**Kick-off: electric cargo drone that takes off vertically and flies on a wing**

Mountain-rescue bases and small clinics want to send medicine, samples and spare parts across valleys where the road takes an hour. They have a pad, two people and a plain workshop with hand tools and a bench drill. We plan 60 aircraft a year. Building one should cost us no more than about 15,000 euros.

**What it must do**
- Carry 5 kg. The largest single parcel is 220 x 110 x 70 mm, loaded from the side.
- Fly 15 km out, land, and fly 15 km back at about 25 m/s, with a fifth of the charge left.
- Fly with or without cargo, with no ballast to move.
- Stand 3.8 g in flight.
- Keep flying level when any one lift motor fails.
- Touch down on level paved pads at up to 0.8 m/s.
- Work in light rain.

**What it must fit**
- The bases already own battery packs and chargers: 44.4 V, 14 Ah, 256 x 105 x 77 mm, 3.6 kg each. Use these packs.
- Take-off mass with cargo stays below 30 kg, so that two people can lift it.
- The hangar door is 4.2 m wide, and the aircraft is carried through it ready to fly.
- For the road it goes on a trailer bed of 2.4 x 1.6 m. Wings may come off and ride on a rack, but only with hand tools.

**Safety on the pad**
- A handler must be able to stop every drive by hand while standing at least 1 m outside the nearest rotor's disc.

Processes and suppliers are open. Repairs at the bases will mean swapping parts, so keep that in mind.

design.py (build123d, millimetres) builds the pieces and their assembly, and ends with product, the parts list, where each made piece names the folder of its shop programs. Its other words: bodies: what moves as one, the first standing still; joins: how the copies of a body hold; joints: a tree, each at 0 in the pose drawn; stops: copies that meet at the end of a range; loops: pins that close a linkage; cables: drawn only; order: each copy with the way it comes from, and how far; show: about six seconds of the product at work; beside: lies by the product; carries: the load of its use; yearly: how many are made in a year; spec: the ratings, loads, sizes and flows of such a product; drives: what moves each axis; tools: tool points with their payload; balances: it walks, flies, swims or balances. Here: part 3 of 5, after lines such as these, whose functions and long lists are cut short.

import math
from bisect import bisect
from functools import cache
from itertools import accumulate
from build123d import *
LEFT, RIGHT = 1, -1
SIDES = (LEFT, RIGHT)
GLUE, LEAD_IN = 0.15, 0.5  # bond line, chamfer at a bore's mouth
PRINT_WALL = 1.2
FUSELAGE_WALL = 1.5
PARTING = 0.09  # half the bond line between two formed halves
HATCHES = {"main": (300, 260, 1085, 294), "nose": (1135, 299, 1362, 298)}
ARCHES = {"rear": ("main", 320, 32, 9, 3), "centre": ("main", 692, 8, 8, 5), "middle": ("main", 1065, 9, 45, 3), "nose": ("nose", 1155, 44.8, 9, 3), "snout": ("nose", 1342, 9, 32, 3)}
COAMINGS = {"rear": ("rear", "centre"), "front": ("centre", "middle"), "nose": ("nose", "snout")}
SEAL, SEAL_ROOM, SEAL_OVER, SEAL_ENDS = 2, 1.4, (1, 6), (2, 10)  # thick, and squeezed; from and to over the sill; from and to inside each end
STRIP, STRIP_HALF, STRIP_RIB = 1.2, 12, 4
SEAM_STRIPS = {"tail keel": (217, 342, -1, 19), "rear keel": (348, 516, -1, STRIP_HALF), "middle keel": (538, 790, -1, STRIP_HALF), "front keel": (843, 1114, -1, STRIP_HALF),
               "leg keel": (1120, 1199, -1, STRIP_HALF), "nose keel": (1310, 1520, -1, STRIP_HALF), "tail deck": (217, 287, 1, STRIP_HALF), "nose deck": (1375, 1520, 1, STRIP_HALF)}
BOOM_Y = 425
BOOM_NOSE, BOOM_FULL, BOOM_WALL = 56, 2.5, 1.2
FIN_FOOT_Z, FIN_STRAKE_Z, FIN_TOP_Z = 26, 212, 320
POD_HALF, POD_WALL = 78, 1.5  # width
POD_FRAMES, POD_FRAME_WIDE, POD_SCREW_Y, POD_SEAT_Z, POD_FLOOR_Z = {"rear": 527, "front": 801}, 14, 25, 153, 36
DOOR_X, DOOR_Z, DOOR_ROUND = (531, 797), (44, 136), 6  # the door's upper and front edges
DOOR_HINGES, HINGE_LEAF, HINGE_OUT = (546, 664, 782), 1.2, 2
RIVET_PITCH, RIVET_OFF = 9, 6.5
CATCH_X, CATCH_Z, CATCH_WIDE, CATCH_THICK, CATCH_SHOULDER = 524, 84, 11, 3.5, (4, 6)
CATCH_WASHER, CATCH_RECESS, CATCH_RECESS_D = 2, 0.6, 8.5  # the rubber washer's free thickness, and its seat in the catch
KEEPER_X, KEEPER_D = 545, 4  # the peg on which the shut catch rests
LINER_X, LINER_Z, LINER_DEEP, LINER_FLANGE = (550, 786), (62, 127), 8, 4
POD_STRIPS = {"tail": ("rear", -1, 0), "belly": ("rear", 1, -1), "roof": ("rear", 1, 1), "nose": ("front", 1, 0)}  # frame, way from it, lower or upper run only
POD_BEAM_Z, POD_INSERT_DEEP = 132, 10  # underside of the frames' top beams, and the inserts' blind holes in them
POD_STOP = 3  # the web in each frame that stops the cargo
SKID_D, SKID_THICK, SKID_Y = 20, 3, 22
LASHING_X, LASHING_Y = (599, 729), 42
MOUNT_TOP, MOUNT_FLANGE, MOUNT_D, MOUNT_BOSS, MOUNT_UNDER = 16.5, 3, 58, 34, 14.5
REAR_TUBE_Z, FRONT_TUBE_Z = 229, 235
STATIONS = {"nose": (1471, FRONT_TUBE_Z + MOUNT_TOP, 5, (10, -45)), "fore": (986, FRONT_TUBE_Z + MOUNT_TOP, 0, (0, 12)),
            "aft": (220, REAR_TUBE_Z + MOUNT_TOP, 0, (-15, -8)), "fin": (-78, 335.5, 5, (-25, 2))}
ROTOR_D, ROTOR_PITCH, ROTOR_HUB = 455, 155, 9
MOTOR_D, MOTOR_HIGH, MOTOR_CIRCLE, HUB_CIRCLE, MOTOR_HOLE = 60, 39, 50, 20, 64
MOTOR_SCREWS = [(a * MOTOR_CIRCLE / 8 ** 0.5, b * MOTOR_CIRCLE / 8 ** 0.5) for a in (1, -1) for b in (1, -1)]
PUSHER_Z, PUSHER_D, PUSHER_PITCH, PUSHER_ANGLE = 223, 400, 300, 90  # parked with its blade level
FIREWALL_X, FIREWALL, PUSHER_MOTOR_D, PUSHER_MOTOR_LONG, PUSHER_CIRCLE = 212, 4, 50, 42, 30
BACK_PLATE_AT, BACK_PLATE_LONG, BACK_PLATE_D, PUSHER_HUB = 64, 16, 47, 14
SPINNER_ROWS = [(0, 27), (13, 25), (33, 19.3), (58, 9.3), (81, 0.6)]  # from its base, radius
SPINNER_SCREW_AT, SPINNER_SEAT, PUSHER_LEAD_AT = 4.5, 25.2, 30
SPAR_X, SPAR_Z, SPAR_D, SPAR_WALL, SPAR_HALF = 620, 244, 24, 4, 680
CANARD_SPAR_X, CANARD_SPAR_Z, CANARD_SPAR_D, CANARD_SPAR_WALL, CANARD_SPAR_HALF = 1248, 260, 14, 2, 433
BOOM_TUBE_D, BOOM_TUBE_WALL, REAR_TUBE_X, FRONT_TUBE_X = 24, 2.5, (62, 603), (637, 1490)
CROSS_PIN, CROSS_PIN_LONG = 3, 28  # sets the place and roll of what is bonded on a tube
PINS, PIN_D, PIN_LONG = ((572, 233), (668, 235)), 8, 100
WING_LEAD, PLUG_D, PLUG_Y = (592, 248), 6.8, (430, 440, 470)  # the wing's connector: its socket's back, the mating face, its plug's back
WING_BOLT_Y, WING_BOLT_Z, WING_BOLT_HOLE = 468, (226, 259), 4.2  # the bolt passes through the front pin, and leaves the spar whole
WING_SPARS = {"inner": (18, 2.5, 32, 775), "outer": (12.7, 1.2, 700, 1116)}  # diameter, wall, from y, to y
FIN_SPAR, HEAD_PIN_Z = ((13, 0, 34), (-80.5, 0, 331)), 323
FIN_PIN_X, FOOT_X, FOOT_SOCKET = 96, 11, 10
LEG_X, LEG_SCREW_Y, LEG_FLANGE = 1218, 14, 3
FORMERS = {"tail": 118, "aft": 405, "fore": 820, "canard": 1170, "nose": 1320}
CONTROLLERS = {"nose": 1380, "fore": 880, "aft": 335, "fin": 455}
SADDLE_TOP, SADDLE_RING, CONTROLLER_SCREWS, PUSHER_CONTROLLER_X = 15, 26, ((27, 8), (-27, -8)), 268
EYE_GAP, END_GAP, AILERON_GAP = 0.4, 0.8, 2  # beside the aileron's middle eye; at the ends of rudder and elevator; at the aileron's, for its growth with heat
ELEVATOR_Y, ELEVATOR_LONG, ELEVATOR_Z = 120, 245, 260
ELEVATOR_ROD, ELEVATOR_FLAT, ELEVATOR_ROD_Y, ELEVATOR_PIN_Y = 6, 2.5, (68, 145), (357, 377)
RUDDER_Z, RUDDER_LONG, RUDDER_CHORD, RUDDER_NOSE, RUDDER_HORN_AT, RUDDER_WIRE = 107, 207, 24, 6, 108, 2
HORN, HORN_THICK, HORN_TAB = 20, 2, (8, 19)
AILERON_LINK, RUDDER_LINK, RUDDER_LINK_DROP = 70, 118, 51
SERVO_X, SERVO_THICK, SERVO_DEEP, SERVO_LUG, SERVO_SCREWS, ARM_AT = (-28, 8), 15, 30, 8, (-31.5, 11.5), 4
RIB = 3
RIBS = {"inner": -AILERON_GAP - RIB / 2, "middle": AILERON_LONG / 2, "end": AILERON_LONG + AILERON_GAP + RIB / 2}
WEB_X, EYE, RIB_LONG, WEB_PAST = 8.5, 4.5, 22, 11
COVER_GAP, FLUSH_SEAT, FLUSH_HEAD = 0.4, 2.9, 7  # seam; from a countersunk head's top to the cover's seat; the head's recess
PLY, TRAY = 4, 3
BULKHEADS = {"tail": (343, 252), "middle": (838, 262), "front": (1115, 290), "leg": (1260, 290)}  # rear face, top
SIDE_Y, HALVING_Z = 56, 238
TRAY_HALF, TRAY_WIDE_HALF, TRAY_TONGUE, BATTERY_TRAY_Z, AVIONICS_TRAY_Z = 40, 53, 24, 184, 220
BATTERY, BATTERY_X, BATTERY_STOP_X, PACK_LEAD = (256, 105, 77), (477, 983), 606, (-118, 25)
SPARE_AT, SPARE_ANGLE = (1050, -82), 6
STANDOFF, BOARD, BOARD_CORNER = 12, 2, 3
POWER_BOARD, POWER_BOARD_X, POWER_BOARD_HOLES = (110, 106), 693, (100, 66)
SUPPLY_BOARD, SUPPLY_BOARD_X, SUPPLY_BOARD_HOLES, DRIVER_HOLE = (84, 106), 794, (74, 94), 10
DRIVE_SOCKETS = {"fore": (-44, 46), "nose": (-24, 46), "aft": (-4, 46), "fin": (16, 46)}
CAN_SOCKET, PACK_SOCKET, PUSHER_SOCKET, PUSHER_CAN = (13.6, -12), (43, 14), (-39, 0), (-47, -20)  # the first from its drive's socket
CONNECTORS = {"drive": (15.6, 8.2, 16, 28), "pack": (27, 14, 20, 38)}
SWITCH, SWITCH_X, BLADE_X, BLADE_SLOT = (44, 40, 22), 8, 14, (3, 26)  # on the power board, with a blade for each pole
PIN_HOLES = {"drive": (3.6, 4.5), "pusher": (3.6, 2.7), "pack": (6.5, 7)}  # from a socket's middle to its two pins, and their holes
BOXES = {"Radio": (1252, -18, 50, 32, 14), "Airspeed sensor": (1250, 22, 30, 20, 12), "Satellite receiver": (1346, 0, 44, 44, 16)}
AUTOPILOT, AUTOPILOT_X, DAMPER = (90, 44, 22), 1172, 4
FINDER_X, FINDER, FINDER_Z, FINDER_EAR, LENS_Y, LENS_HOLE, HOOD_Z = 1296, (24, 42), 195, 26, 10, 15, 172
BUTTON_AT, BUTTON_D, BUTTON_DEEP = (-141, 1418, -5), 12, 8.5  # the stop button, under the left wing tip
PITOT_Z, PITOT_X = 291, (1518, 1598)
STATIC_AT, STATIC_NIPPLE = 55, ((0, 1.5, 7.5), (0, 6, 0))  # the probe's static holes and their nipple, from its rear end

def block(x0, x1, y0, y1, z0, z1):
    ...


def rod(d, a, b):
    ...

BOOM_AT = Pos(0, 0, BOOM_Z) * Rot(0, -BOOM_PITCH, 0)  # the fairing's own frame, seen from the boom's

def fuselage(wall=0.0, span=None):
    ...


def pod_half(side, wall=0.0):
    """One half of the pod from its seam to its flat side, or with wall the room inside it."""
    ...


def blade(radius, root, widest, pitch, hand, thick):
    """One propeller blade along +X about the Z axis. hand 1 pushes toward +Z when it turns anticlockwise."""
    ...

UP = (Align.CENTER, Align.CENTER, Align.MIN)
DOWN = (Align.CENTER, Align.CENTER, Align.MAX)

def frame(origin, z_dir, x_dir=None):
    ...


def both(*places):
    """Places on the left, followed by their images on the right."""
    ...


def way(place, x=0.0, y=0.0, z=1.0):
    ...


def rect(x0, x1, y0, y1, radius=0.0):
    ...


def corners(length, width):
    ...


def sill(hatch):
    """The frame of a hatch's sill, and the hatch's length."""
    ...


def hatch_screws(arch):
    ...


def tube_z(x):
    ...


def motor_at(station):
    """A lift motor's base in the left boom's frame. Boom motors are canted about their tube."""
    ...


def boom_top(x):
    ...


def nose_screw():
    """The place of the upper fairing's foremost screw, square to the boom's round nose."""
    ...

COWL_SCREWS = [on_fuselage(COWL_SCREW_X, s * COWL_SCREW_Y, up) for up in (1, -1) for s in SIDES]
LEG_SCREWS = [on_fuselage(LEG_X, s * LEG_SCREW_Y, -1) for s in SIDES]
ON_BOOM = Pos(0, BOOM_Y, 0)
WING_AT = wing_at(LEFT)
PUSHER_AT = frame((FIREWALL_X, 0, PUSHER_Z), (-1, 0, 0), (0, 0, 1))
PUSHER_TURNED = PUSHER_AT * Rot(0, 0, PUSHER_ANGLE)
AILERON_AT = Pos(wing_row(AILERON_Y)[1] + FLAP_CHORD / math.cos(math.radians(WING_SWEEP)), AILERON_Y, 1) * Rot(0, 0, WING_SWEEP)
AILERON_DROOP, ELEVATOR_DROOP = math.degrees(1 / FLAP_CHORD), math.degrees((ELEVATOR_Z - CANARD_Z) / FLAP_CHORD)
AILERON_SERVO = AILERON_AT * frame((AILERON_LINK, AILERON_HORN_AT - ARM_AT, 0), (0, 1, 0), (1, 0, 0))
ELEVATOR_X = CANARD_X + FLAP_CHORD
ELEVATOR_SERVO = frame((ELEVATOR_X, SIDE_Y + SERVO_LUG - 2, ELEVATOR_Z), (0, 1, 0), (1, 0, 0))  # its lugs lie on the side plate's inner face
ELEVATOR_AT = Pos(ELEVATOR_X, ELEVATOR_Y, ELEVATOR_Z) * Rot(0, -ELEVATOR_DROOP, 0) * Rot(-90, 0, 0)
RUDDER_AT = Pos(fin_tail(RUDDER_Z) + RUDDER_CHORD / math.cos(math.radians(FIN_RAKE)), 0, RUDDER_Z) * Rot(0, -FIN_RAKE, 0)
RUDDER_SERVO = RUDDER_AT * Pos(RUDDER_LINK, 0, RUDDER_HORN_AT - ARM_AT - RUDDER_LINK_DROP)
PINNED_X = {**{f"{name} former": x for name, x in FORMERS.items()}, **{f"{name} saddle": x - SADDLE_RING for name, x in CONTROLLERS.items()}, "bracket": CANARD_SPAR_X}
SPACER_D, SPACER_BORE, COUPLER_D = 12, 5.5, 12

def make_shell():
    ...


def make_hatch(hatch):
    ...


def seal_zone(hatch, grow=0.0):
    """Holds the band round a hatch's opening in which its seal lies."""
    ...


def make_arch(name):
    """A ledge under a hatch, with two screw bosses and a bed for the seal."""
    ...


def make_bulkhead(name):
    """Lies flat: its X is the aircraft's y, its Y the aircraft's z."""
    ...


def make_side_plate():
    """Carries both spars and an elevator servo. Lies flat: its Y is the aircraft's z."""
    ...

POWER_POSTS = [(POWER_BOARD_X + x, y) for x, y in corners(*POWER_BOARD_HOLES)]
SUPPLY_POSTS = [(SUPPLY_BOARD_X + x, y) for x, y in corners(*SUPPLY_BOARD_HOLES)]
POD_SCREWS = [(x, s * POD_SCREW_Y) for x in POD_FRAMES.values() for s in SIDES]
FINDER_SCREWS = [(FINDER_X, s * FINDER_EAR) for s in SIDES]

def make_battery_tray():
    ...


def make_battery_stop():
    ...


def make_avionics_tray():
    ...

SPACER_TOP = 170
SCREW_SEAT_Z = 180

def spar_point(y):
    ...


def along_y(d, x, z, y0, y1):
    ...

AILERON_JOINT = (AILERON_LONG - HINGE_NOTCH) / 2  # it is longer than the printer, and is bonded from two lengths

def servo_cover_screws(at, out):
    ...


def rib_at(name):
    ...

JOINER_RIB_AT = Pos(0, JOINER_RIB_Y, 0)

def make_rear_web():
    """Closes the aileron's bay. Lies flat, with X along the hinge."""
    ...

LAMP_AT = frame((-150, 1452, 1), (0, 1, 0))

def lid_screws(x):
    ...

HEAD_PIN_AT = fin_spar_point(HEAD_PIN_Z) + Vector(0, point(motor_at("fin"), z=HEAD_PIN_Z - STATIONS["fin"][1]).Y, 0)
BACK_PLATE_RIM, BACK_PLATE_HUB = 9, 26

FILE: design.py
def make_spinner():
    outside = [(r, z) for z, r in SPINNER_ROWS]
    inside = [(r - 1.6, z) for z, r in SPINNER_ROWS[1:-1]] + [(0.5, SPINNER_ROWS[-1][0] - 5)]
    seat = BACK_PLATE_D / 2 + 0.1
    with BuildPart() as cone:
        with BuildSketch(Plane.XZ):
            with BuildLine():
                Spline(*outside)
                Polyline(outside[-1], (0, outside[-1][1]), (0, inside[-1][1]), inside[-1])
                Spline(*inside)
                Polyline(inside[0], (seat, BACK_PLATE_RIM), (seat, 0), outside[0])
            make_face()
        revolve(axis=Axis.Z)
        with BuildSketch(Plane.YZ):  # the blades' slots
            add(rect(-13.5, 13.5, -10, BACK_PLATE_LONG + PUSHER_HUB + 1, 7))
        extrude(amount=40, both=True, mode=Mode.SUBTRACT)
        for s in SIDES:
            add([along_y(3.4, 0, SPINNER_SCREW_AT, s * 20, s * 30), along_y(6.4, 0, SPINNER_SCREW_AT, s * SPINNER_SEAT, s * 30)], mode=Mode.SUBTRACT)
    return cone.part


# ---------------------------------------------------------------- Cargo pod

DOOR_GAP = 0.6
KEEPER = (KEEPER_X, CATCH_Z - (CATCH_WIDE + KEEPER_D) / 2)
CATCH_TURN = round(360 - 2 * math.degrees(math.atan2(CATCH_Z - KEEPER[1], KEEPER_X - CATCH_X)), 1)
DOOR_RIVETS = [x + s * RIVET_PITCH / 2 for x in DOOR_HINGES for s in (1, -1)]


def pod_drillings(side):
    """For the spacers, and on the right for the hinges' rivets and the catch."""
    holes = [((x, side * POD_SCREW_Y, 165), (x, side * POD_SCREW_Y, 145), SPACER_D + 1) for x in POD_FRAMES.values()]
    wall = [*((x, DOOR_Z[0] - RIVET_OFF, 2.1) for x in DOOR_RIVETS), (CATCH_X, CATCH_Z, 5.2)]
    return holes + [((x, -POD_HALF - 2, z), (x, 6 - POD_HALF, z), d) for x, z, d in wall if side == RIGHT]


def make_pod_shell(side):
    with BuildPart() as shell:
        add(pod_half(side))
        add(block(300, 960, side * PARTING, side * 100, 0, 200), mode=Mode.INTERSECT)
        add(pod_half(side, POD_WALL), mode=Mode.SUBTRACT)
        add([rod(d, a, b) for a, b, d in pod_drillings(side)], mode=Mode.SUBTRACT)
        if side == RIGHT:
            with BuildSketch(Plane.XZ.offset(POD_HALF)):
                add(rect(*DOOR_X, *DOOR_Z, DOOR_ROUND))
            extrude(amount=5, both=True, mode=Mode.SUBTRACT)
    return shell.part


def make_pod_door():
    """Lies flat: its Y is the aircraft's z."""
    with BuildPart() as door:
        with BuildSketch():
            add(rect(DOOR_X[0] + DOOR_GAP, DOOR_X[1] - DOOR_GAP, DOOR_Z[0] + DOOR_GAP, DOOR_Z[1] - DOOR_GAP, DOOR_ROUND - DOOR_GAP))
            with Locations(*((x, DOOR_Z[0] + RIVET_OFF) for x in DOOR_RIVETS)):
                Circle(1.05, mode=Mode.SUBTRACT)
            with Locations((DOOR_X[0], CATCH_Z)):  # a notch under the catch to pull it open by
                SlotOverall(16, 9, mode=Mode.SUBTRACT)
            with Locations(KEEPER):
                Circle(KEEPER_D / 2 + 0.1, mode=Mode.SUBTRACT)
        extrude(amount=POD_WALL)
    return door.part


def make_door_liner():
    """Closes the door into a box that doesn't twist."""
    (x0, x1), (z0, z1) = LINER_X, LINER_Z
    with BuildPart() as liner:
        with BuildSketch(Plane.XY.offset(-0.1)):
            add(rect(KEEPER_X - 5, x1 + LINER_FLANGE, z0 - LINER_FLANGE, z1 + LINER_FLANGE, 5))
        extrude(amount=-2)
        with BuildSketch(Plane.XY.offset(-0.1)):
            add(rect(x0, x1, z0, z1, 4))
        extrude(amount=-LINER_DEEP)
        with BuildSketch():
            add(rect(x0 + PRINT_WALL, x1 - PRINT_WALL, z0 + PRINT_WALL, z1 - PRINT_WALL, 4 - PRINT_WALL))
        extrude(amount=1 - LINER_DEEP, mode=Mode.SUBTRACT)
        add(rod(KEEPER_D, (*KEEPER, -1), (*KEEPER, POD_WALL + CATCH_THICK + 0.5)))
        chamfer(liner.edges().sort_by(Axis.Z)[-1], LEAD_IN)
    return liner.part


def make_pod_strip(name):
    """Laps the seam of the pod's halves from inside, with a rib along its middle."""
    hoop, toward, run = POD_STRIPS[name]
    x0 = POD_FRAMES[hoop] + toward * (POD_FRAME_WIDE / 2 + 0.5)
    x1 = POD_FRAMES["front"] - POD_FRAME_WIDE / 2 - 0.5 if run else x0 + toward * 250
    low, high = CATCH_Z * (run > 0), CATCH_Z if run < 0 else 200
    band = pod_half(LEFT, POD_WALL + 0.1) & block(x0, x1, 0.5, STRIP_HALF, low, high)
    room = pod_half(LEFT, POD_WALL + 0.1 + STRIP)
    with BuildPart() as strip:
        add(band.cut(room & block(0, 1000, STRIP_RIB / 2, 50, 0, 200), pod_half(LEFT, POD_WALL + 0.1 + STRIP + STRIP_RIB)))
        extrude(strip.faces().sort_by(Axis.Y)[0], 0.5)
        mirror(about=Plane.XZ)
    return strip.part


def skid_place(x):
    """Under a pod frame on the left, with Z square to the belly and into it."""
    spot, outward = min(pod_half(LEFT).find_intersection_points(Axis((x, SKID_Y, 0), (0, 0, 1))), key=lambda hit: hit[0].Z)
    return frame(spot - outward * 0.1, -outward)


def make_pod_frame(name):
    """A webbed hoop that joins the halves, carries the floor, stops cargo and door and leads a landing from the skids to the spacers."""
    x = POD_FRAMES[name]
    slab = block(x - POD_FRAME_WIDE / 2, x + POD_FRAME_WIDE / 2, 0.5, 100, 0, 200)
    half = pod_half(LEFT, POD_WALL + 0.1) & slab
    with BuildPart() as hoop:
        add(half)
        extrude(hoop.faces().sort_by(Axis.Y)[0], 0.5)
        mirror(about=Plane.XZ)
        inward = 1 if name == "rear" else -1
        with BuildSketch(Plane.YZ.offset(x + inward * (POD_FRAME_WIDE / 2 - POD_STOP))):
            add(rect(-69, 69, POD_FLOOR_Z, POD_BEAM_Z, 13))
        extrude(amount=-inward * POD_FRAME_WIDE, mode=Mode.SUBTRACT)
        add(block(x - 10, x + 10, -54.3, 54.3, POD_FLOOR_Z, POD_FLOOR_Z + PLY + 0.5), mode=Mode.SUBTRACT)  # the floor passes through the web
        for s in SIDES:
            add([rod(SPACER_D + 0.4, (x, s * POD_SCREW_Y, POD_SEAT_Z), (x, s * POD_SCREW_Y, 170)), rod(6, (x, s * POD_SCREW_Y, POD_SEAT_Z - POD_INSERT_DEEP), (x, s * POD_SCREW_Y, 160))], mode=Mode.SUBTRACT)
        if name == "rear":
            add(along_y(4, CATCH_X, CATCH_Z, -60, -90), mode=Mode.SUBTRACT)
    return hoop.part


def make_pod_floor():
    with BuildPart() as floor:
        with BuildSketch():
            add(rect(POD_FRAMES["rear"] - 20, POD_FRAMES["front"] + 20, -54, 54, 10))
            with Locations(*((x, s * LASHING_Y) for x in LASHING_X for s in SIDES)):
                SlotOverall(28, 5, mode=Mode.SUBTRACT)
        extrude(amount=PLY)
    return floor.part


def make_pod_spacer():
    with BuildPart() as spacer:
        Cylinder(SPACER_D / 2, SPACER_TOP - POD_SEAT_Z, align=UP)
        chamfer(spacer.edges().filter_by(GeomType.CIRCLE), 0.4)
        Cylinder(SPACER_BORE / 2, 60, mode=Mode.SUBTRACT)
    return spacer.part


def make_catch():
    """A turn button over the door's edge, with a finger rib; its pivot is Z. Its weight holds it shut on the peg, and it opens upward."""
    with BuildPart() as button:
        with BuildSketch():
            with Locations((11, 0)):
                SlotOverall(34, CATCH_WIDE)
        extrude(amount=CATCH_THICK)
        add(block(8, 25, -1.2, 1.2, 0, CATCH_THICK + 4))
        Cylinder(CATCH_SHOULDER[0] / 2 + 0.12, 20, mode=Mode.SUBTRACT)
        with Locations((0, 0, CATCH_THICK)):
            Cylinder(CATCH_RECESS_D / 2, CATCH_RECESS, align=DOWN, mode=Mode.SUBTRACT)
    return button.part


def board(size, holes, openings=()):
    with BuildPart() as plate:
        with BuildSketch():
            RectangleRounded(*size, BOARD_CORNER)
            with Locations(*corners(*holes)):
                Circle(1.6, mode=Mode.SUBTRACT)
            for spot in openings:
                with Locations(spot):
                    Circle(DRIVER_HOLE / 2, mode=Mode.SUBTRACT)
        extrude(amount=BOARD)
    return plate.part


def make_power_board():
    """With holes for the sockets' pins and the main switch's blades."""
    sockets = [*(("drive", x, s * y, 0) for s in SIDES for x, y in DRIVE_SOCKETS.values()), ("pusher", *PUSHER_SOCKET, 90), *(("pack", PACK_SOCKET[0], s * PACK_SOCKET[1], 90) for s in SIDES)]
    with BuildPart() as plate:
        add(board(POWER_BOARD, POWER_BOARD_HOLES))
        with BuildSketch():
            for kind, x, y, turn in sockets:
                off, d = PIN_HOLES[kind]
                with Locations(Pos(x, y) * Rot(0, 0, turn)), Locations((off, 0), (-off, 0)):
                    Circle(d / 2)
            with Locations((SWITCH_X + BLADE_X, 0), (SWITCH_X - BLADE_X, 0)):
                SlotOverall(*BLADE_SLOT[::-1], rotation=90)
        extrude(amount=BOARD, mode=Mode.SUBTRACT)
    return plate.part


DRIVER_HOLES = [(POD_FRAMES["front"] - SUPPLY_BOARD_X, s * POD_SCREW_Y) for s in SIDES]


def make_supply_board():
    """The pod's front screws pass through it."""
    return board(SUPPLY_BOARD, SUPPLY_BOARD_HOLES, DRIVER_HOLES)


# ---------------------------------------------------------------- Bought parts, modelled simply

def make_cap_screw(d, long):
    """ISO 4762"""
    head, key = {2: (3.8, 1.5), 4: (7, 3), 5: (8.5, 4)}[d]
    with BuildPart() as screw:
        Cylinder(head / 2, d, align=UP)
        Cylinder(d / 2, long, align=DOWN)
        with BuildSketch(Plane.XY.offset(d)):
            RegularPolygon(key / 2, 6, major_radius=False)
        extrude(amount=-0.55 * d, mode=Mode.SUBTRACT)
    return screw.part


def make_button_screw(d, long):
    """ISO 7380"""
    head, key = {2.5: (4.7, 1.5), 3: (5.7, 2), 4: (7.6, 2.5)}[d]
    with BuildPart() as screw:
        with BuildSketch(Plane.XZ):
            with BuildLine():
                Polyline((head / 2, 0.08 * d), (head / 2, 0), (d / 2, 0), (d / 2, -long), (0, -long), (0, 0.55 * d), (0.4 * d, 0.55 * d))
                RadiusArc((0.4 * d, 0.55 * d), (head / 2, 0.08 * d), 1.1 * d)
            make_face()
        revolve(axis=Axis.Z)
        with BuildSketch(Plane.XY.offset(0.55 * d)):
            RegularPolygon(key / 2, 6, major_radius=False)
        extrude(amount=-0.35 * d, mode=Mode.SUBTRACT)
    return screw.part


def make_flush_screw():
    """ISO 10642 M3 x 8"""
    with BuildPart() as screw:
        with BuildSketch(Plane.XZ):
            Polygon((0, 0), (0, -8), (1.5, -8), (1.5, -1.86), (3.36, 0), align=None)
        revolve(axis=Axis.Z)
        with BuildSketch():
            RegularPolygon(1, 6, major_radius=False)
        extrude(amount=-1.1, mode=Mode.SUBTRACT)
    return screw.part


def make_shoulder_screw():
    """The shoulder's end is Z = 0, with M3 below it."""
    d, long = CATCH_SHOULDER
    with BuildPart() as screw:
        add([rod(3, (0, 0, -4), (0, 0, 0)), rod(d, (0, 0, 0), (0, 0, long)), rod(7, (0, 0, long), (0, 0, long + 2.5))])
        with BuildSketch(Plane.XY.offset(long + 2.5)):
            RegularPolygon(1, 6, major_radius=False)
        extrude(amount=-1.5, mode=Mode.SUBTRACT)
    return screw.part


def make_set_screw():
    """ISO 4026 M3 x 3"""
    with BuildPart() as screw:
        Cylinder(1.5, 3, align=DOWN)
        with BuildSketch():
            RegularPolygon(0.75, 6, major_radius=False)
        extrude(amount=-1.2, mode=Mode.SUBTRACT)
    return screw.part


def make_tapping_screw():
    """2.2 x 6.5, pan head"""
    with BuildPart() as screw:
        with BuildSketch(Plane.XZ):
            Polygon((0, -6.5), (0.2, -6.5), (1.1, -4.7), (1.1, 0), (2.1, 0), (2.1, 1.1), (1.4, 1.8), (0, 1.8), align=None)
        revolve(axis=Axis.Z)
    return screw.part


def make_nut(d, flats, high, collar=0.0):
    with BuildPart() as nut:
        with BuildSketch():
            RegularPolygon(flats / 2, 6, major_radius=False)
        extrude(amount=high)
        if collar:
            Cylinder(flats * 0.46, high + collar, align=UP)
        Cylinder(d / 2, 40, mode=Mode.SUBTRACT)
    return nut.part


def make_ring(outside, bore, high, align=UP):
    with BuildPart() as ring:
        Cylinder(outside / 2, high, align=align)
        Cylinder(bore / 2, high, align=align, mode=Mode.SUBTRACT)
    return ring.part


def make_dowel(d, long):
    with BuildPart() as pin:
        Cylinder(d / 2, long, align=UP)
        chamfer(pin.edges().filter_by(GeomType.CIRCLE), d / 10)
    return pin.part


RIVET_GRIP = POD_WALL + HINGE_LEAF


def make_rivet():
    with BuildPart() as rivet:
        with BuildSketch(Plane.XZ):
            Polygon((0, 1.2), (1.1, 0.9), (1.75, 0), (1, 0), (1, -RIVET_GRIP), (1.75, -RIVET_GRIP), (1.1, -RIVET_GRIP - 0.9), (0, -RIVET_GRIP - 1.2), align=None)
        revolve(axis=Axis.Z)
    return rivet.part


# Outrunners: diameter, height, bolt circle
LIFT_MOTOR = (MOTOR_D, MOTOR_HIGH, MOTOR_CIRCLE, (2, 27))
PUSHER_MOTOR = (PUSHER_MOTOR_D, PUSHER_MOTOR_LONG, PUSHER_CIRCLE, (2, 30))
MOTOR_BASE, SHAFT_D, BEARING_D, BEARING_WIDE = 7, 8, 16, 5

PUSHER_SHAFT_END = BACK_PLATE_AT + BACK_PLATE_LONG + PUSHER_HUB + 13


def make_stator(d, high, circle, bearings):
    """Base, bearing tube and twelve wound teeth."""
    top = bearings[1] + BEARING_WIDE
    with BuildPart() as stator:
        Cylinder(d / 2 - 1, MOTOR_BASE, align=UP)
        Cylinder(10.5, top, align=UP)
        with BuildSketch(Plane.XY.offset(MOTOR_BASE + 2)):
            Circle(13)
            with PolarLocations((d / 2 + 8) / 2, 12):
                Rectangle(d / 2 - 17, 5)
        extrude(amount=top - MOTOR_BASE - 3)
        with BuildSketch(Plane.XY.offset(4)):  # the base is hollow inside its rim
            Circle(d / 2 - 3.5)
            Circle(10.5, mode=Mode.SUBTRACT)
            with PolarLocations(circle / 2, 4, 45):
                Circle(4.8, mode=Mode.SUBTRACT)
        extrude(amount=MOTOR_BASE - 4, mode=Mode.SUBTRACT)
        Cylinder(7, top, align=UP, mode=Mode.SUBTRACT)
        add([rod(BEARING_D, (0, 0, z0), (0, 0, z1)) for z0, z1 in ((0, bearings[0] + BEARING_WIDE), (bearings[1], top))], mode=Mode.SUBTRACT)
        with PolarLocations(circle / 2, 4, 45):
            Cylinder(2, MOTOR_BASE, align=UP, mode=Mode.SUBTRACT)  # M4
    return stator.part


def make_pusher_stator():
    """Its leads leave by a boss at the base's rim."""
    with BuildPart() as stator:
        add(make_stator(*PUSHER_MOTOR))
        add(block(-PUSHER_LEAD_AT - 5, 3 - PUSHER_MOTOR_D / 2, -5.5, 5.5, 0, 5))
    return stator.part


def bell(d, high, bearings):
    """Rotor: magnet ring, spoked top and shaft."""
    top = bearings[1] + BEARING_WIDE
    with BuildPart() as rotor:
        with BuildSketch(Plane.XZ):
            Polygon((0, 0.6), (5.2, 0.6), (5.2, bearings[0]), (SHAFT_D / 2, bearings[0]), (SHAFT_D / 2, top), (5.2, top), (5.2, top + 0.6), (14, top + 0.6),
                    (16, high - 4), (d / 2 - 3.8, high - 6), (d / 2 - 3.8, MOTOR_BASE + 1), (d / 2, MOTOR_BASE + 1), (d / 2, high - 5), (d / 2 - 3, high - 2.5), (15, high), (0, high), align=None)
        revolve(axis=Axis.Z)
        with BuildSketch(Plane.XY.offset(high - 7)):
            with PolarLocations(d / 4 + 5.7, 8):
                Circle(d / 4 - 10.3)
        extrude(amount=8, mode=Mode.SUBTRACT)
    return rotor.part


def make_lift_rotor():
    """Its hub has a 10 mm pilot and four M3 on a 20 mm circle."""
    rotor = bell(MOTOR_D, MOTOR_HIGH, LIFT_MOTOR[3])
    with BuildPart() as part:
        add(rotor)
        add(rod(10, (0, 0, MOTOR_HIGH), (0, 0, MOTOR_HIGH + 4)))
        with Locations((0, 0, MOTOR_HIGH)), PolarLocations(HUB_CIRCLE / 2, 4, 45):
            Hole(1.5, 7)
    return part.part


def make_pusher_rotor():
    """With its propeller adapter and M8 shaft."""
    rotor = bell(PUSHER_MOTOR_D, PUSHER_MOTOR_LONG, PUSHER_MOTOR[3])
    with BuildPart() as part:
        add(rotor)
        add([rod(20, (0, 0, PUSHER_MOTOR_LONG), (0, 0, BACK_PLATE_AT)), rod(SHAFT_D - 0.05, (0, 0, BACK_PLATE_AT), (0, 0, PUSHER_SHAFT_END - 14)),
             rod(SHAFT_D, (0, 0, PUSHER_SHAFT_END - 14), (0, 0, PUSHER_SHAFT_END))])
    return part.part


def make_lift_propeller(hand):
    with BuildPart() as propeller:
        Cylinder(15, ROTOR_HUB)
        for turn in (0, 180):
            add(blade(ROTOR_D / 2, 11, 35, ROTOR_PITCH, hand, 8).moved(Rot(0, 0, turn)))
        Cylinder(5.05, 20, mode=Mode.SUBTRACT)
        with PolarLocations(HUB_CIRCLE / 2, 4, 45):
            Cylinder(1.6, 20, mode=Mode.SUBTRACT)
    return propeller.part


def make_pusher_propeller():
    with BuildPart() as propeller:
        Cylinder(14, PUSHER_HUB)
        for turn in (0, 180):
            add(blade(PUSHER_D / 2, 8, 35, PUSHER_PITCH, -1, 14).moved(Rot(0, 0, turn)))
        Cylinder(SHAFT_D / 2 + 0.05, 30, mode=Mode.SUBTRACT)
    return propeller.part


CONTROLLER = (48, 22, 11)


def make_controller():
    with BuildPart() as controller:
        Box(*CONTROLLER, align=UP)
        Box(60, CONTROLLER[1], 2, align=UP)
        with Locations((0, 0, CONTROLLER[2])), GridLocations(1, 3.6, 1, 5):  # cooling fins
            Box(42, 1.8, 2.5, align=DOWN, mode=Mode.SUBTRACT)
        with Locations(*CONTROLLER_SCREWS):
            Cylinder(1.2, 6, mode=Mode.SUBTRACT)
    return controller.part


SPLINE = 5.4


def make_servo_case():
    """The output turns about Z; the case hangs below Z = 0."""
    with BuildPart() as case:
        add(block(*SERVO_X, -SERVO_THICK / 2, SERVO_THICK / 2, -SERVO_DEEP, 0))
        add(block(SERVO_SCREWS[0] - 3, SERVO_SCREWS[1] + 3, -6, 6, -SERVO_LUG, 2 - SERVO_LUG))
        add([rod(6.1, (0, 0, -6), (0, 0, 0)), rod(10.2, (0, 0, -9.1), (0, 0, -5.9))], mode=Mode.SUBTRACT)
        with Locations(*((x, 0) for x in SERVO_SCREWS)):
            Cylinder(1.2, 20, mode=Mode.SUBTRACT)
    return case.part


def make_servo_output():
    with BuildPart() as output:
        add([rod(6, (0, 0, -6), (0, 0, 0.5)), rod(10, (0, 0, -9), (0, 0, -6))])
        with BuildSketch():
            RegularPolygon(SPLINE / 2 - 0.15, 6, major_radius=False)
        extrude(amount=ARM_AT - 0.3)
        add(rod(2.5, (0, 0, -4), (0, 0, ARM_AT)), mode=Mode.SUBTRACT)  # M2.5
    return output.part


def make_servo_arm():
    """Points along X, with M2 at its end."""
    with BuildPart() as arm:
        with BuildSketch(Plane.XY.offset(ARM_AT - HORN_THICK / 2)):
            with Locations((HORN / 2, 0)):
                SlotCenterToCenter(HORN, 6)
        extrude(amount=HORN_THICK)
        add(rod(9, (0, 0, 0.5), (0, 0, ARM_AT + HORN_THICK / 2)))
        with BuildSketch():
            RegularPolygon(SPLINE / 2 - 0.15, 6, major_radius=False)
        extrude(amount=ARM_AT - 0.3, mode=Mode.SUBTRACT)
        add([rod(2.7, (0, 0, 0), (0, 0, 9)), rod(2, (HORN, 0, 0), (HORN, 0, 9))], mode=Mode.SUBTRACT)
    return arm.part


def make_coupler():
    """Takes a servo's spline at one end and the flatted rod, with a set screw, at the other."""
    with BuildPart() as coupler:
        add(rod(COUPLER_D, (0, 0, 0.5), (0, 0, 15)))
        with BuildSketch():
            RegularPolygon(SPLINE / 2 - 0.17, 6, major_radius=False)  # a light press on the spline
        extrude(amount=ARM_AT, mode=Mode.SUBTRACT)
        add([rod(ELEVATOR_ROD + 0.05, (0, 0, 6), (0, 0, 16)), rod(3, (0, 0, 11), (COUPLER_D, 0, 11))], mode=Mode.SUBTRACT)
    return coupler.part


BALL, BALL_HIGH = 5.4, 6


def make_link_ball():
    with BuildPart() as ball:
        Sphere(BALL / 2)
        Cylinder(1.7, BALL_HIGH)
        Cylinder(1.05, 10, mode=Mode.SUBTRACT)
    return ball.part


def make_pushrod(long, drop):
    """From a socket at the origin to one at (long, 0, -drop); both take their screws along Z."""
    end = Vector(long, 0, -drop)
    with BuildPart() as link:
        with Locations((0, 0, 0), end):
            Cylinder(4, 3)
        along = end.normalized()
        add(rod(2.5, along * 2, end - along * 2))
        add([rod(4, along * 5, along * 15), rod(4, end - along * 5, end - along * 15)])
        with Locations((0, 0, 0), end):
            Sphere(BALL / 2 + 0.04, mode=Mode.SUBTRACT)
    return link.part


def make_hinge_leaf(moving):
    """A butt hinge that stops at a right angle. Its pin is X; the wall lies toward +Y."""
    up = 1 if moving else -1
    with BuildPart() as leaf:
        add(block(-8, 8, HINGE_OUT - HINGE_LEAF, HINGE_OUT, up * 2.1, up * 9.5))
        for x0, x1 in ([(-3.9, 3.9)] if moving else [(-8, -4), (4, 8)]):
            add([rod(3.8, (x0, 0, 0), (x1, 0, 0)), block(x0, x1, HINGE_OUT - HINGE_LEAF, HINGE_OUT - 0.15, 0, up * 2.2)])
        if moving:
            add(rod(1.9, (-5, 0, 0), (5, 0, 0)), mode=Mode.SUBTRACT)
        else:
            add(rod(1.8, (-6, 0, 0), (6, 0, 0)))
            for s in SIDES:
                add(block(s * 4.2, s * 8, -3.8, 0, -1.5, HINGE_OUT - HINGE_LEAF))
        add([along_y(2.1, s * RIVET_PITCH / 2, up * RIVET_OFF, -5, 5) for s in SIDES], mode=Mode.SUBTRACT)
    return leaf.part


def make_battery():
    """With two carrying straps on top and a seam round its case; at the -X end its leads' bush, charging and balancing sockets and charge lamp."""
    long, wide, high = BATTERY
    with BuildPart() as pack:
        Box(long, wide, high, align=UP)
        fillet(pack.edges().filter_by(Axis.Z), 4)
        with BuildSketch(Plane.XZ):
            for x in (-66, 66):
                with BuildLine():
                    ThreePointArc((x - 48, high - 1), (x, high + 11), (x + 48, high - 1))
                    ThreePointArc((x - 43, high - 1), (x, high + 8.5), (x + 43, high - 1))
                    Line((x - 48, high - 1), (x - 43, high - 1))
                    Line((x + 48, high - 1), (x + 43, high - 1))
                make_face()
        extrude(amount=9, both=True)
        with BuildSketch(Plane.XY.offset(42)):
            Rectangle(long + 2, wide + 2)
            RectangleRounded(long - 1, wide - 1, 3.5, mode=Mode.SUBTRACT)
        extrude(amount=1, mode=Mode.SUBTRACT)
        with BuildSketch(Plane.XY.offset(high)):
            with Locations(PACK_LEAD):
                SlotOverall(20, 12, rotation=90)
        extrude(amount=1)
        for y in (14, -24):
            add(block(-long / 2 - 1, 0, y - 14, y + 14, 57, 73))
            add(block(-long / 2 - 1, 6 - long / 2, y - 12, y + 12, 59, 71), mode=Mode.SUBTRACT)
        add(rod(13, (-long / 2 - 0.8, 3, 27), (0, 3, 27)))
    return pack.part


def make_strap():
    """Round a battery and its tray; X along the aircraft."""
    half, top = BATTERY[1] / 2 + 0.05, BATTERY[2] + 0.05
    with BuildPart() as strap:
        with BuildSketch(Plane.YZ):
            for grow, mode in ((1, Mode.ADD), (0, Mode.SUBTRACT)):
                side = [(TRAY_HALF + 0.1, -TRAY - 0.05 - grow), (half + grow, -0.1 - grow), (half + grow, top + grow)]
                Polygon(*side, *((-y, z) for y, z in side[::-1]), align=None, mode=mode)
        extrude(amount=12.5, both=True)
    return strap.part


def make_cargo_strap():
    """Through two slots in the pod's floor, and pulled flat while there is no parcel."""
    with BuildPart() as strap:
        with BuildSketch(Plane.YZ):
            add(rect(-LASHING_Y - 0.5, LASHING_Y + 0.5, -1.05, PLY + 1.05))
            add(rect(0.5 - LASHING_Y, LASHING_Y - 0.5, -0.05, PLY + 0.05), mode=Mode.SUBTRACT)
        extrude(amount=12.5, both=True)
    return strap.part


def make_wing_socket():
    with BuildPart() as socket:
        Cylinder(PLUG_D / 2, PLUG_Y[1] - PLUG_Y[0] + 5.5, align=UP)
        add(rod(5.7, (0, 0, PLUG_Y[1] - PLUG_Y[0]), (0, 0, 30)), mode=Mode.SUBTRACT)
    return socket.part


def make_wing_plug():
    with BuildPart() as plug:
        add([rod(5.6, (0, 0, 0), (0, 0, 13)), rod(PLUG_D, (0, 0, 13), (0, 0, PLUG_Y[2] - PLUG_Y[1]))])
        chamfer(plug.edges().sort_by(Axis.Z)[0], 0.8)
    return plug.part


def make_lead_bush():
    with BuildPart() as bush:
        add([rod(15.9, (0, 0, -FIREWALL + 0.2), (0, 0, 0)), rod(19, (0, 0, 0), (0, 0, 1.5))])
        Cylinder(6, 20, mode=Mode.SUBTRACT)
    return bush.part


def make_box(long, wide, high):
    with BuildPart() as unit:
        Box(long, wide, high, align=UP)
        fillet(unit.edges().filter_by(Axis.Z), 4)
        chamfer(unit.edges().group_by(Axis.Z)[-1], 1)
    return unit.part


def keyed(long, wide):
    """A plug's outline, with two corners cut off at its minus pole."""
    x, y, cut = long / 2, wide / 2, wide / 3
    return Face(Wire.make_polygon([(x, -y), (x, y), (cut - x, y), (-x, y - cut), (-x, cut - y), (cut - x, -y)]))


def make_socket(kind):
    long, wide, high, _ = CONNECTORS[kind]
    with BuildPart() as socket:
        extrude(keyed(long, wide), high / 2, dir=(0, 0, 1))
        extrude(keyed(long - 2, wide - 2), high, dir=(0, 0, 1))
        chamfer(socket.edges().group_by(Axis.Z)[-1], LEAD_IN)
    return socket.part


def make_plug(kind):
    """As it sits on its socket, which stands on Z = 0."""
    long, wide, high, mated = CONNECTORS[kind]
    with BuildPart() as plug:
        extrude(keyed(long, wide).moved(Pos(0, 0, high / 2)), mated - high / 2, dir=(0, 0, 1))
        extrude(keyed(long - 2.03, wide - 2.03), high + 0.3, dir=(0, 0, 1), mode=Mode.SUBTRACT)
    return plug.part


def make_seal(hatch):
    """As thick as it is before the hatch squeezes it."""
    span = HATCHES[hatch][0] - 10, HATCHES[hatch][2] + 10
    with BuildPart() as seal:
        add(fuselage(FUSELAGE_WALL + SEAL_ROOM - SEAL, span))
        add(seal_zone(hatch), mode=Mode.INTERSECT)
        add(fuselage(FUSELAGE_WALL + SEAL_ROOM, (span[0] - 3, span[1] + 3)), mode=Mode.SUBTRACT)
    return seal.part


def make_skid():
    with BuildPart() as pad:
        Cone(0.42 * SKID_D, SKID_D / 2, SKID_THICK, align=DOWN)
    return pad.part


def make_autopilot():
    with BuildPart() as unit:
        Box(*AUTOPILOT[:2], 13, align=UP)
        Box(38, 38, AUTOPILOT[2], align=UP)
        fillet(unit.edges().filter_by(Axis.Z), 3)
    return unit.part


def make_range_finder():
    """Hangs by two ears that lie on Z = 0, and looks down through two lenses."""
    deep = AVIONICS_TRAY_Z + TRAY - FINDER_Z
    with BuildPart() as unit:
        Box(*FINDER, deep, align=DOWN)
        fillet(unit.edges().filter_by(Axis.Z), 8)
        with BuildSketch():
            SlotCenterToCenter(2 * FINDER_EAR, 10, rotation=90)
            with GridLocations(1, 2 * FINDER_EAR, 1, 2):
                Circle(1.2, mode=Mode.SUBTRACT)
        extrude(amount=2)
        with Locations((0, 0, -deep)), GridLocations(1, 2 * LENS_Y, 1, 2):
            Cylinder(6.5, 2, mode=Mode.SUBTRACT)
    return unit.part


def make_stop_button():
    """Its body stands on Z = 0, and its knob points to -Z."""
    with BuildPart() as button:
        Cylinder(BUTTON_D / 2, BUTTON_DEEP, align=UP)
        Cylinder(BUTTON_D / 2 - 1, 3, align=DOWN)
        fillet(button.edges().sort_by(Axis.Z)[0], 1)
    return button.part


def make_pitot():
    """Its bore takes the total pressure; four side holes lead the static pressure through a jacket to a slanted nipple"""
    long = PITOT_X[1] - PITOT_X[0]
    with BuildPart() as probe:
        Cylinder(2.5, long, align=UP)
        chamfer(probe.edges().sort_by(Axis.Z)[-1], 1.2)
        add(rod(2, *STATIC_NIPPLE))
        Cylinder(0.8, long, align=UP, mode=Mode.SUBTRACT)
        with BuildSketch(Plane.XY.offset(4)):
            Circle(1.9)
            Circle(1.3, mode=Mode.SUBTRACT)
        extrude(amount=STATIC_AT, mode=Mode.SUBTRACT)
        add(rod(1, *STATIC_NIPPLE), mode=Mode.SUBTRACT)
        with Locations((0, 0, STATIC_AT)), PolarLocations(2.5, 4):
            Cylinder(0.3, 2, rotation=(0, 90, 0), mode=Mode.SUBTRACT)
    return probe.part


def make_lamp():
    with BuildPart() as lamp:
        Cylinder(2, 17, align=UP)
        fillet(lamp.edges().sort_by(Axis.Z)[-1], 1.6)
    return lamp.part


def make_damper():
    with BuildPart() as pad:
        Cylinder(6, DAMPER, align=UP)
    return pad.part


def make_standoff():
    return make_nut(3, 5.5, STANDOFF)


# ---------------------------------------------------------------- Where the copies stand: the left ones first

def boom_places(*places):
    return both(*(ON_BOOM * p for p in places))


def wing_places(*places):
    return both(*(WING_AT * p for p in places))


def along(a, b):
    return frame(a, Vector(b) - Vector(a))


def forward(x, y, z):
    return frame((x, y, z), (1, 0, 0), (0, 0, 1))


def outward(x, y, z):
    return frame((x, y, z), (0, 1, 0), (0, 0, 1))


def under(x, y, z):
    return frame((x, y, z), (0, 0, -1), (1, 0, 0))


def pair(name, place):
    return dict(zip((f"Left {name}", f"Right {name}"), ([p] for p in both(place))))


HERE = Pos()
STANDING = Location(Plane.XZ)  # a flat piece's Y becomes z
TRAY_TOP, SHELF_TOP = BATTERY_TRAY_Z + TRAY, AVIONICS_TRAY_Z + TRAY
MOTORS = boom_places(*(motor_at(name) for name in STATIONS))
HANDS = [-1, 1, -1, 1, 1, -1, 1, -1]  # neighbours turn opposite ways; 1 is anticlockwise from above
ROTORS = [m * Rot(0, 0, STATIONS[name][3][k // 4]) for k, (m, name) in enumerate(zip(MOTORS, [*STATIONS] * 2))]
CONTROLLER_AT = [Pos(x, s * BOOM_Y, tube_z(x) + SADDLE_TOP) for s in SIDES for x in CONTROLLERS.values()] + [Pos(PUSHER_CONTROLLER_X, 0, TRAY_TOP)]
# Linkages: both ailerons, then both rudders. Each frame has Z along the hinge and X toward the link
ARMS = wing_places(AILERON_SERVO * Rot(0, 0, 90)) + boom_places(RUDDER_SERVO * Rot(0, 0, -90))
HORNS = wing_places(AILERON_SERVO * Pos(-AILERON_LINK, 0, ARM_AT) * Rot(0, 0, 90)) + boom_places(RUDDER_AT * Pos(0, 0, RUDDER_HORN_AT) * Rot(0, 0, -90))
SERVOS = wing_places(AILERON_SERVO) + boom_places(RUDDER_SERVO) + both(ELEVATOR_SERVO)
AILERONS = wing_places(AILERON_AT * Rot(0, -AILERON_DROOP, 0) * Rot(-90, 0, 0))
BALL_UP = (HORN_THICK + BALL_HIGH) / 2
ARM_BALLS = [a * Pos(HORN, 0, ARM_AT + BALL_UP) for a in ARMS]
HORN_BALLS = [h * Pos(HORN, 0, BALL_UP) for h in HORNS[:2]] + [h * Pos(HORN, 0, -BALL_UP) * Rot(180, 0, 0) for h in HORNS[2:]]
RUDDER_ROD_DROP = RUDDER_LINK_DROP - 2 * BALL_UP
SPINNER_AT = PUSHER_TURNED * Pos(0, 0, BACK_PLATE_AT)
HATCH_SCREWS = [s for arch in ARCHES for s in hatch_screws(arch)]
FAIRING_SCREWS = boom_places(*(Pos(x, 0, boom_top(x) + 0.25) for x in FORMERS.values()), nose_screw() * Pos(0, 0, 0.2))
FLUSH_SCREWS = [*(Pos(0, s * BOOM_Y, 0) * p for s in SIDES for x in CONTROLLERS.values() for p in lid_screws(x)),
                *wing_places(*servo_cover_screws(AILERON_SERVO, 1)), *boom_places(*servo_cover_screws(RUDDER_SERVO, -1))]
HINGES = [Pos(x, -POD_HALF - HINGE_OUT, DOOR_Z[0]) for x in DOOR_HINGES]
CATCH_AT = frame((CATCH_X, -POD_HALF, CATCH_Z), (0, -1, 0), (1, 0, 0))
POSTS = [Pos(x, y, TRAY_TOP) for x, y in POWER_POSTS + SUPPLY_POSTS]
BOARD_TOP = TRAY_TOP + STANDOFF + BOARD
DRIVE_PLUGS = [Pos(POWER_BOARD_X + x, s * y, BOARD_TOP) for s in SIDES for x, y in DRIVE_SOCKETS.values()]
PUSHER_PLUG = frame((POWER_BOARD_X + PUSHER_SOCKET[0], 0, BOARD_TOP - BOARD - CONNECTORS["drive"][1] / 2), (-1, 0, 0), (0, 1, 0))
PACK_PLUGS = [Pos(POWER_BOARD_X + PACK_SOCKET[0], -s * PACK_SOCKET[1], BOARD_TOP) * Rot(0, 0, 90 * s) for s in SIDES]
SPARE = Pos(*SPARE_AT, 0) * Rot(0, 0, SPARE_ANGLE)
PADS = {"Autopilot": [(AUTOPILOT_X + x, y) for x, y in corners(72, 28)], **{name: [(x + s * long / 4, y) for s in SIDES] for name, (x, y, long, _, _) in BOXES.items()}}
FIREWALL_SCREWS = [PUSHER_AT * p * Pos(0, 0, -FIREWALL) * Rot(180, 0, 0) for p in PolarLocations(PUSHER_CIRCLE / 2, 4, 45).local_locations]
# Lugs that sit on plywood are bolted through into bonded nuts: both elevator servos, the range finder, and from below the pusher's controller
LUG_BOLTS = [*(s * under(x, 0, -SERVO_LUG) for s in SERVOS[4:] for x in SERVO_SCREWS), *(Pos(x, y, SHELF_TOP + 2) for x, y in FINDER_SCREWS),
             *(CONTROLLER_AT[8] * under(x, y, -TRAY) for x, y in CONTROLLER_SCREWS)]
ELEVATOR_SHAFTS = both(ELEVATOR_SERVO * Rot(0, 0, -ELEVATOR_DROOP))
HUB_SCREWS = list(PolarLocations(HUB_CIRCLE / 2, 4, 45).local_locations)


def horn_place(h, servo):
    """The horn's X is the servo's, which points forward, and its Y is toward the link."""
    ahead, link = way(servo, 1, 0, 0), way(h, 1, 0, 0)
    return frame(h.position, ahead.cross(link), ahead)


SHELL_STRIP_NAMES, POD_STRIP_NAMES = [f"{name.capitalize()} strip" for name in SEAM_STRIPS], [f"Pod {name} strip" for name in POD_STRIPS]
COAMING_NAMES = [f"{side} {name} coaming" for side in ("Left", "Right") for name in COAMINGS]
PLACES = {
    # Fuselage
    **{f"{name.capitalize()} bulkhead": [Location(Plane.YZ.offset(x))] for name, (x, _) in BULKHEADS.items()},
    "Side plate": [Pos(0, SIDE_Y + TRAY, 0) * STANDING, Pos(0, -SIDE_Y, 0) * STANDING],
    "Battery tray": [Pos(0, 0, BATTERY_TRAY_Z)], "Avionics tray": [Pos(0, 0, AVIONICS_TRAY_Z)],
    "Battery stop": [Pos(BATTERY_STOP_X, 0, TRAY_TOP) * Location(Plane.YZ)], "Firewall": [Location(Plane.YZ.offset(FIREWALL_X))],
    **{name: [HERE] for name in ("Left shell", "Right shell", "Rear arch", "Centre arch", "Middle arch", "Nose arch", "Snout arch", "Cowl ring", "Tail cowl", "Snout", "Rear hard point",
                                 "Front hard point", "Leg socket", "Leg fairing", "Finder hood", "Left centre wing", "Right centre wing", "Left foreplane", "Right foreplane",
                                 "Left pod shell", "Right pod shell", "Rear pod frame", "Front pod frame", "Main seal", "Nose seal", *SHELL_STRIP_NAMES, *POD_STRIP_NAMES, *COAMING_NAMES)},
    "Main hatch": [sill("main")[0]], "Nose hatch": [sill("nose")[0]],
    "Cover screw": [s * Pos(0, 0, 0.12) for s in HATCH_SCREWS] + COWL_SCREWS + FAIRING_SCREWS,
    "Insert": [s * Pos(0, 0, -FUSELAGE_WALL - 0.45) for s in HATCH_SCREWS + COWL_SCREWS] + [s * Pos(0, 0, -BOOM_WALL - 0.52) for s in FAIRING_SCREWS]
    + [s * Pos(0, 0, -FLUSH_SEAT - 0.1) for s in FLUSH_SCREWS] + [CATCH_AT * Pos(0, 0, -POD_WALL - 0.1)],
    "Flush screw": FLUSH_SCREWS, "Lead bush": [forward(FIREWALL_X + FIREWALL, 0, PUSHER_Z - PUSHER_LEAD_AT)],
    "Leg screw": [s * Pos(0, 0, LEG_FLANGE + 0.2) for s in LEG_SCREWS], "Leg insert": [s * Pos(0, 0, -FUSELAGE_WALL - 0.45) for s in LEG_SCREWS],
    "Leg tube": [Pos(LEG_X, 0, FIN_FOOT_Z - FOOT_SOCKET)], "Foot": [*boom_places(HERE), Pos(LEG_X - FOOT_X, 0, 0)],
    "Main spar": [outward(SPAR_X, -SPAR_HALF, SPAR_Z)], "Canard spar": [outward(CANARD_SPAR_X, -CANARD_SPAR_HALF, CANARD_SPAR_Z)],
    # Electrics
    "Battery": [Pos(BATTERY_X[0], 0, TRAY_TOP) * Rot(0, 0, 180), Pos(BATTERY_X[1], 0, TRAY_TOP)], "Battery strap": [Pos(x, 0, TRAY_TOP) for x in BATTERY_X],
    "Spare battery": [SPARE], "Spare plug": [SPARE * frame((PACK_LEAD[0] + 170, PACK_LEAD[1], BATTERY[2] + CONNECTORS["pack"][1] / 2), (-1, 0, 0), (0, 1, 0))],
    "Power board": [Pos(POWER_BOARD_X, 0, BOARD_TOP - BOARD)], "Supply board": [Pos(SUPPLY_BOARD_X, 0, BOARD_TOP - BOARD)], "Main switch": [Pos(POWER_BOARD_X + SWITCH_X, 0, BOARD_TOP)],
    "Drive socket": DRIVE_PLUGS, "Pusher socket": [PUSHER_PLUG], "Drive plug": [*DRIVE_PLUGS, PUSHER_PLUG], "Pack socket": PACK_PLUGS, "Pack plug": PACK_PLUGS,
    "Standoff": POSTS, "Board screw": [p * Pos(0, 0, STANDOFF + BOARD) for p in POSTS], "Tray screw": [p * under(0, 0, -TRAY) for p in POSTS],
    **{name: [Pos(*box[:2], SHELF_TOP + DAMPER)] for name, box in BOXES.items()},
    "Autopilot": [Pos(AUTOPILOT_X, 0, SHELF_TOP + DAMPER)], "Damper": [Pos(x, y, SHELF_TOP) for pads in PADS.values() for x, y in pads],
    "Range finder": [Pos(FINDER_X, 0, SHELF_TOP)], "Pitot tube": [forward(PITOT_X[0], 0, PITOT_Z)], "Stop button": [WING_AT * Pos(*BUTTON_AT)],
    "Controller": CONTROLLER_AT, "Controller screw": [c * Pos(x, y, 2) for c in CONTROLLER_AT[:8] for x, y in CONTROLLER_SCREWS],
    # Booms and fins
    "Node": boom_places(HERE), "Nose block": boom_places(HERE),
    **{name: boom_places(outward(x, -PIN_LONG / 2, z)) for name, (x, z) in zip(("Incidence pin", "Lock pin"), PINS)},
    "Tube pin": boom_places(*(outward(x, -CROSS_PIN_LONG / 2, tube_z(x)) for x in PINNED_X.values())),
    "Head pin": boom_places(outward(HEAD_PIN_AT.X, HEAD_PIN_AT.Y - CROSS_PIN_LONG / 2, HEAD_PIN_AT.Z)),
    "Rear tube": boom_places(forward(REAR_TUBE_X[0], 0, REAR_TUBE_Z)), **pair("front tube", ON_BOOM * forward(FRONT_TUBE_X[0], 0, FRONT_TUBE_Z)),
    "Motor mount": boom_places(*(motor_at(name) * Pos(0, 0, -MOUNT_TOP) * Rot(0, 0, 180 * (name == "aft")) for name in ("nose", "fore", "aft"))),
    "Mount pin": boom_places(*(motor_at(name) * outward(0, -16, -MOUNT_TOP) for name in ("nose", "fore", "aft"))),
    "Fin pin": boom_places(outward(FIN_PIN_X, -16, REAR_TUBE_Z)),
    **{f"{name.capitalize()} former": boom_places(HERE) for name in FORMERS},
    **{f"{name.capitalize()} lid": boom_places(HERE) for name in CONTROLLERS}, **pair("rudder cover", ON_BOOM),
    "Saddle": [c * Pos(0, 0, -SADDLE_TOP) for c in CONTROLLER_AT[:8]], "Canard bracket": boom_places(Pos(CANARD_SPAR_X, 0, FRONT_TUBE_Z)),
    **pair("upper fairing", ON_BOOM * BOOM_AT), **pair("lower fairing", ON_BOOM * BOOM_AT),
    "Fin frame": boom_places(HERE), "Fin strip": boom_places(HERE), "Fin spar": boom_places(frame(FIN_SPAR[0], Vector(FIN_SPAR[1]) - FIN_SPAR[0], (0, 1, 0))),
    **pair("outer fin skin", ON_BOOM), **pair("inner fin skin", ON_BOOM), **pair("motor cap", ON_BOOM),
    **pair("fin mount", ON_BOOM * motor_at("fin")),
    # Drives
    "Lift stator": MOTORS, "Lift rotor": ROTORS, "Lift bearing": [m * Pos(0, 0, z) for m in MOTORS for z in LIFT_MOTOR[3]],
    "Motor screw": [m * under(x, y, -MOUNT_FLANGE) for m in MOTORS for x, y in MOTOR_SCREWS],
    **{name: [r * Pos(0, 0, MOTOR_HIGH + ROTOR_HUB / 2) for r, h in zip(ROTORS, HANDS) if h == hand] for name, hand in (("Anticlockwise propeller", 1), ("Clockwise propeller", -1))},
    "Hub plate": [r * Pos(0, 0, MOTOR_HIGH + ROTOR_HUB) for r in ROTORS],
    "Hub screw": [r * p * Pos(0, 0, MOTOR_HIGH + ROTOR_HUB + 2) for r in ROTORS for p in HUB_SCREWS],
    "Pusher stator": [PUSHER_AT], "Pusher rotor": [PUSHER_TURNED], "Pusher bearing": [PUSHER_AT * Pos(0, 0, z) for z in PUSHER_MOTOR[3]], "Firewall screw": FIREWALL_SCREWS,
    "Back plate": [SPINNER_AT], "Spinner": [SPINNER_AT], "Pusher propeller": [SPINNER_AT * Pos(0, 0, BACK_PLATE_LONG + PUSHER_HUB / 2) * Rot(180, 0, 0)],
    "Propeller washer": [SPINNER_AT * Pos(0, 0, BACK_PLATE_LONG + PUSHER_HUB)], "Propeller nut": [SPINNER_AT * Pos(0, 0, BACK_PLATE_LONG + PUSHER_HUB + 1.6)],
    "Spinner screw": [SPINNER_AT * frame((0, s * SPINNER_SEAT, SPINNER_SCREW_AT), (0, s, 0)) for s in SIDES],
    # Outer wings
    **pair("upper wing skin", WING_AT), **pair("lower wing skin", WING_AT), **pair("wing core", WING_AT), **pair("wing root", WING_AT), **pair("wing tip", WING_AT),
    **{f"{name.capitalize()} wing spar": wing_places(along(spar_point(y0), spar_point(y1))) for name, (_, _, y0, y1) in WING_SPARS.items()},
    **{f"{name.capitalize()} rib": [WING_AT * rib_at(name) * STANDING, both(WING_AT * rib_at(name))[1] * STANDING] for name in RIBS},
    "Joiner rib": [p * STANDING for p in wing_places(JOINER_RIB_AT)],
    "Rear web": [p * STANDING for p in wing_places(AILERON_AT * Pos(WEB_X + RIB / 2, 0, 0) * Rot(0, 0, 90))],
    "Wing bolt": both(Pos(PINS[1][0], WING_BOLT_Y, WING_BOLT_Z[1])), "Wing nut": both(under(PINS[1][0], WING_BOLT_Y, WING_BOLT_Z[0])),
    **pair("aileron cover", WING_AT), **pair("cover frame", WING_AT),
    "Wing socket": both(outward(WING_LEAD[0], PLUG_Y[0], WING_LEAD[1])), "Wing plug": both(outward(WING_LEAD[0], PLUG_Y[1], WING_LEAD[1])),
    "Red lamp": wing_places(LAMP_AT)[:1], "Green lamp": wing_places(LAMP_AT)[1:],
    # Controls
    "Inner aileron": AILERONS, "Outer aileron": [a * Pos(0, 0, AILERON_JOINT + 0.1) for a in AILERONS], "Aileron rod": wing_places(AILERON_AT * outward(0, -AILERON_GAP - RIB - 2, 0)),
    "Elevator": both(ELEVATOR_AT), "Elevator rod": both(ELEVATOR_AT * Pos(0, 0, ELEVATOR_ROD_Y[0] - ELEVATOR_Y)), "Elevator pin": both(outward(ELEVATOR_X, ELEVATOR_PIN_Y[0], ELEVATOR_Z)),
    "Coupler": ELEVATOR_SHAFTS, "Set screw": [s * frame((ELEVATOR_FLAT + 3, 0, 11), (1, 0, 0)) for s in ELEVATOR_SHAFTS],
    "Rudder": boom_places(RUDDER_AT), "Rudder wire": boom_places(RUDDER_AT * Pos(0, 0, -7)),
    "Servo": SERVOS, "Servo output": ARMS + ELEVATOR_SHAFTS, "Servo screw": [s * Pos(x, 0, 2 - SERVO_LUG) for s in SERVOS[:4] for x in SERVO_SCREWS],
    "Lug bolt": LUG_BOLTS, "Lug nut": [b * under(0, 0, -2 - TRAY) for b in LUG_BOLTS],
    "Servo arm": ARMS, "Arm screw": [a * Pos(0, 0, ARM_AT + HORN_THICK / 2) for a in ARMS], "Horn": [horn_place(h, s) for h, s in zip(HORNS, SERVOS)],
    "Aileron link ball": ARM_BALLS[:2] + HORN_BALLS[:2], "Rudder link ball": ARM_BALLS[2:] + HORN_BALLS[2:], "Link screw": [b * Pos(0, 0, BALL_HIGH / 2) for b in ARM_BALLS + HORN_BALLS],
    **{name: [frame(HORN_BALLS[k].position, way(SERVOS[k]), way(SERVOS[k], 1, 0, 0)) for k in ks] for name, ks in (("Aileron pushrod", (0, 1)), ("Rudder pushrod", (2, 3)))},
    # Pod
    "Pod floor": [Pos(0, 0, POD_FLOOR_Z)], **{name: [Pos(0, POD_WALL - POD_HALF, 0) * STANDING] for name in ("Pod door", "Door liner")},
    "Skid": both(*(skid_place(x) for x in POD_FRAMES.values())), "Pod spacer": [Pos(x, y, POD_SEAT_Z) for x, y in POD_SCREWS],
    "Pod screw": [Pos(x, y, SCREW_SEAT_Z) for x, y in POD_SCREWS], "Pod insert": [Pos(x, y, POD_SEAT_Z) for x, y in POD_SCREWS],
    "Cargo strap": [Pos(x, 0, POD_FLOOR_Z) for x in LASHING_X], "Fixed leaf": HINGES, "Door leaf": HINGES,
    "Rivet": [frame((x, -POD_HALF - HINGE_LEAF, DOOR_Z[0] + up * RIVET_OFF), (0, -1, 0)) for up in (-1, 1) for x in DOOR_RIVETS],
    "Catch": [CATCH_AT * Pos(0, 0, 0.05)], "Catch washer": [CATCH_AT * Pos(0, 0, CATCH_THICK - CATCH_RECESS + 0.05)], "Catch screw": [CATCH_AT * Pos(0, 0, -POD_WALL - 0.1)],
}


def copies(name, piece):
    return [place * piece for place in PLACES[name]]

if __name__ == "__main__":
    assembly = Compound(children=[
        *copies("Left shell", make_shell(LEFT)),  # Left shell
        *copies("Right shell", make_shell(RIGHT)),  # Right shell
        *copies("Main hatch", make_hatch("main")),  # Main hatch
        *copies("Nose hatch", make_hatch("nose")),  # Nose hatch
        *copies("Rear arch", make_arch("rear")),  # Rear arch
        *copies("Middle arch", make_arch("middle")),  # Middle arch
        *copies("Nose arch", make_arch("nose")),  # Nose arch
        *copies("Snout arch", make_arch("snout")),  # Snout arch
        *copies("Tail bulkhead", make_bulkhead("tail")),  # Tail bulkhead
        *copies("Middle bulkhead", make_bulkhead("middle")),  # Middle bulkhead
        *copies("Front bulkhead", make_bulkhead("front")),  # Front bulkhead
        *copies("Leg bulkhead", make_bulkhead("leg")),  # Leg bulkhead
        *copies("Side plate", make_side_plate()),  # Side plate
        *copies("Battery tray", make_battery_tray()),  # Battery tray
        *copies("Battery stop", make_battery_stop()),  # Battery stop
        *copies("Avionics tray", make_avionics_tray()),  # Avionics tray
        *copies("Rear web", make_rear_web()),  # Rear web
        *copies("Pod floor", make_pod_floor()),  # Pod floor
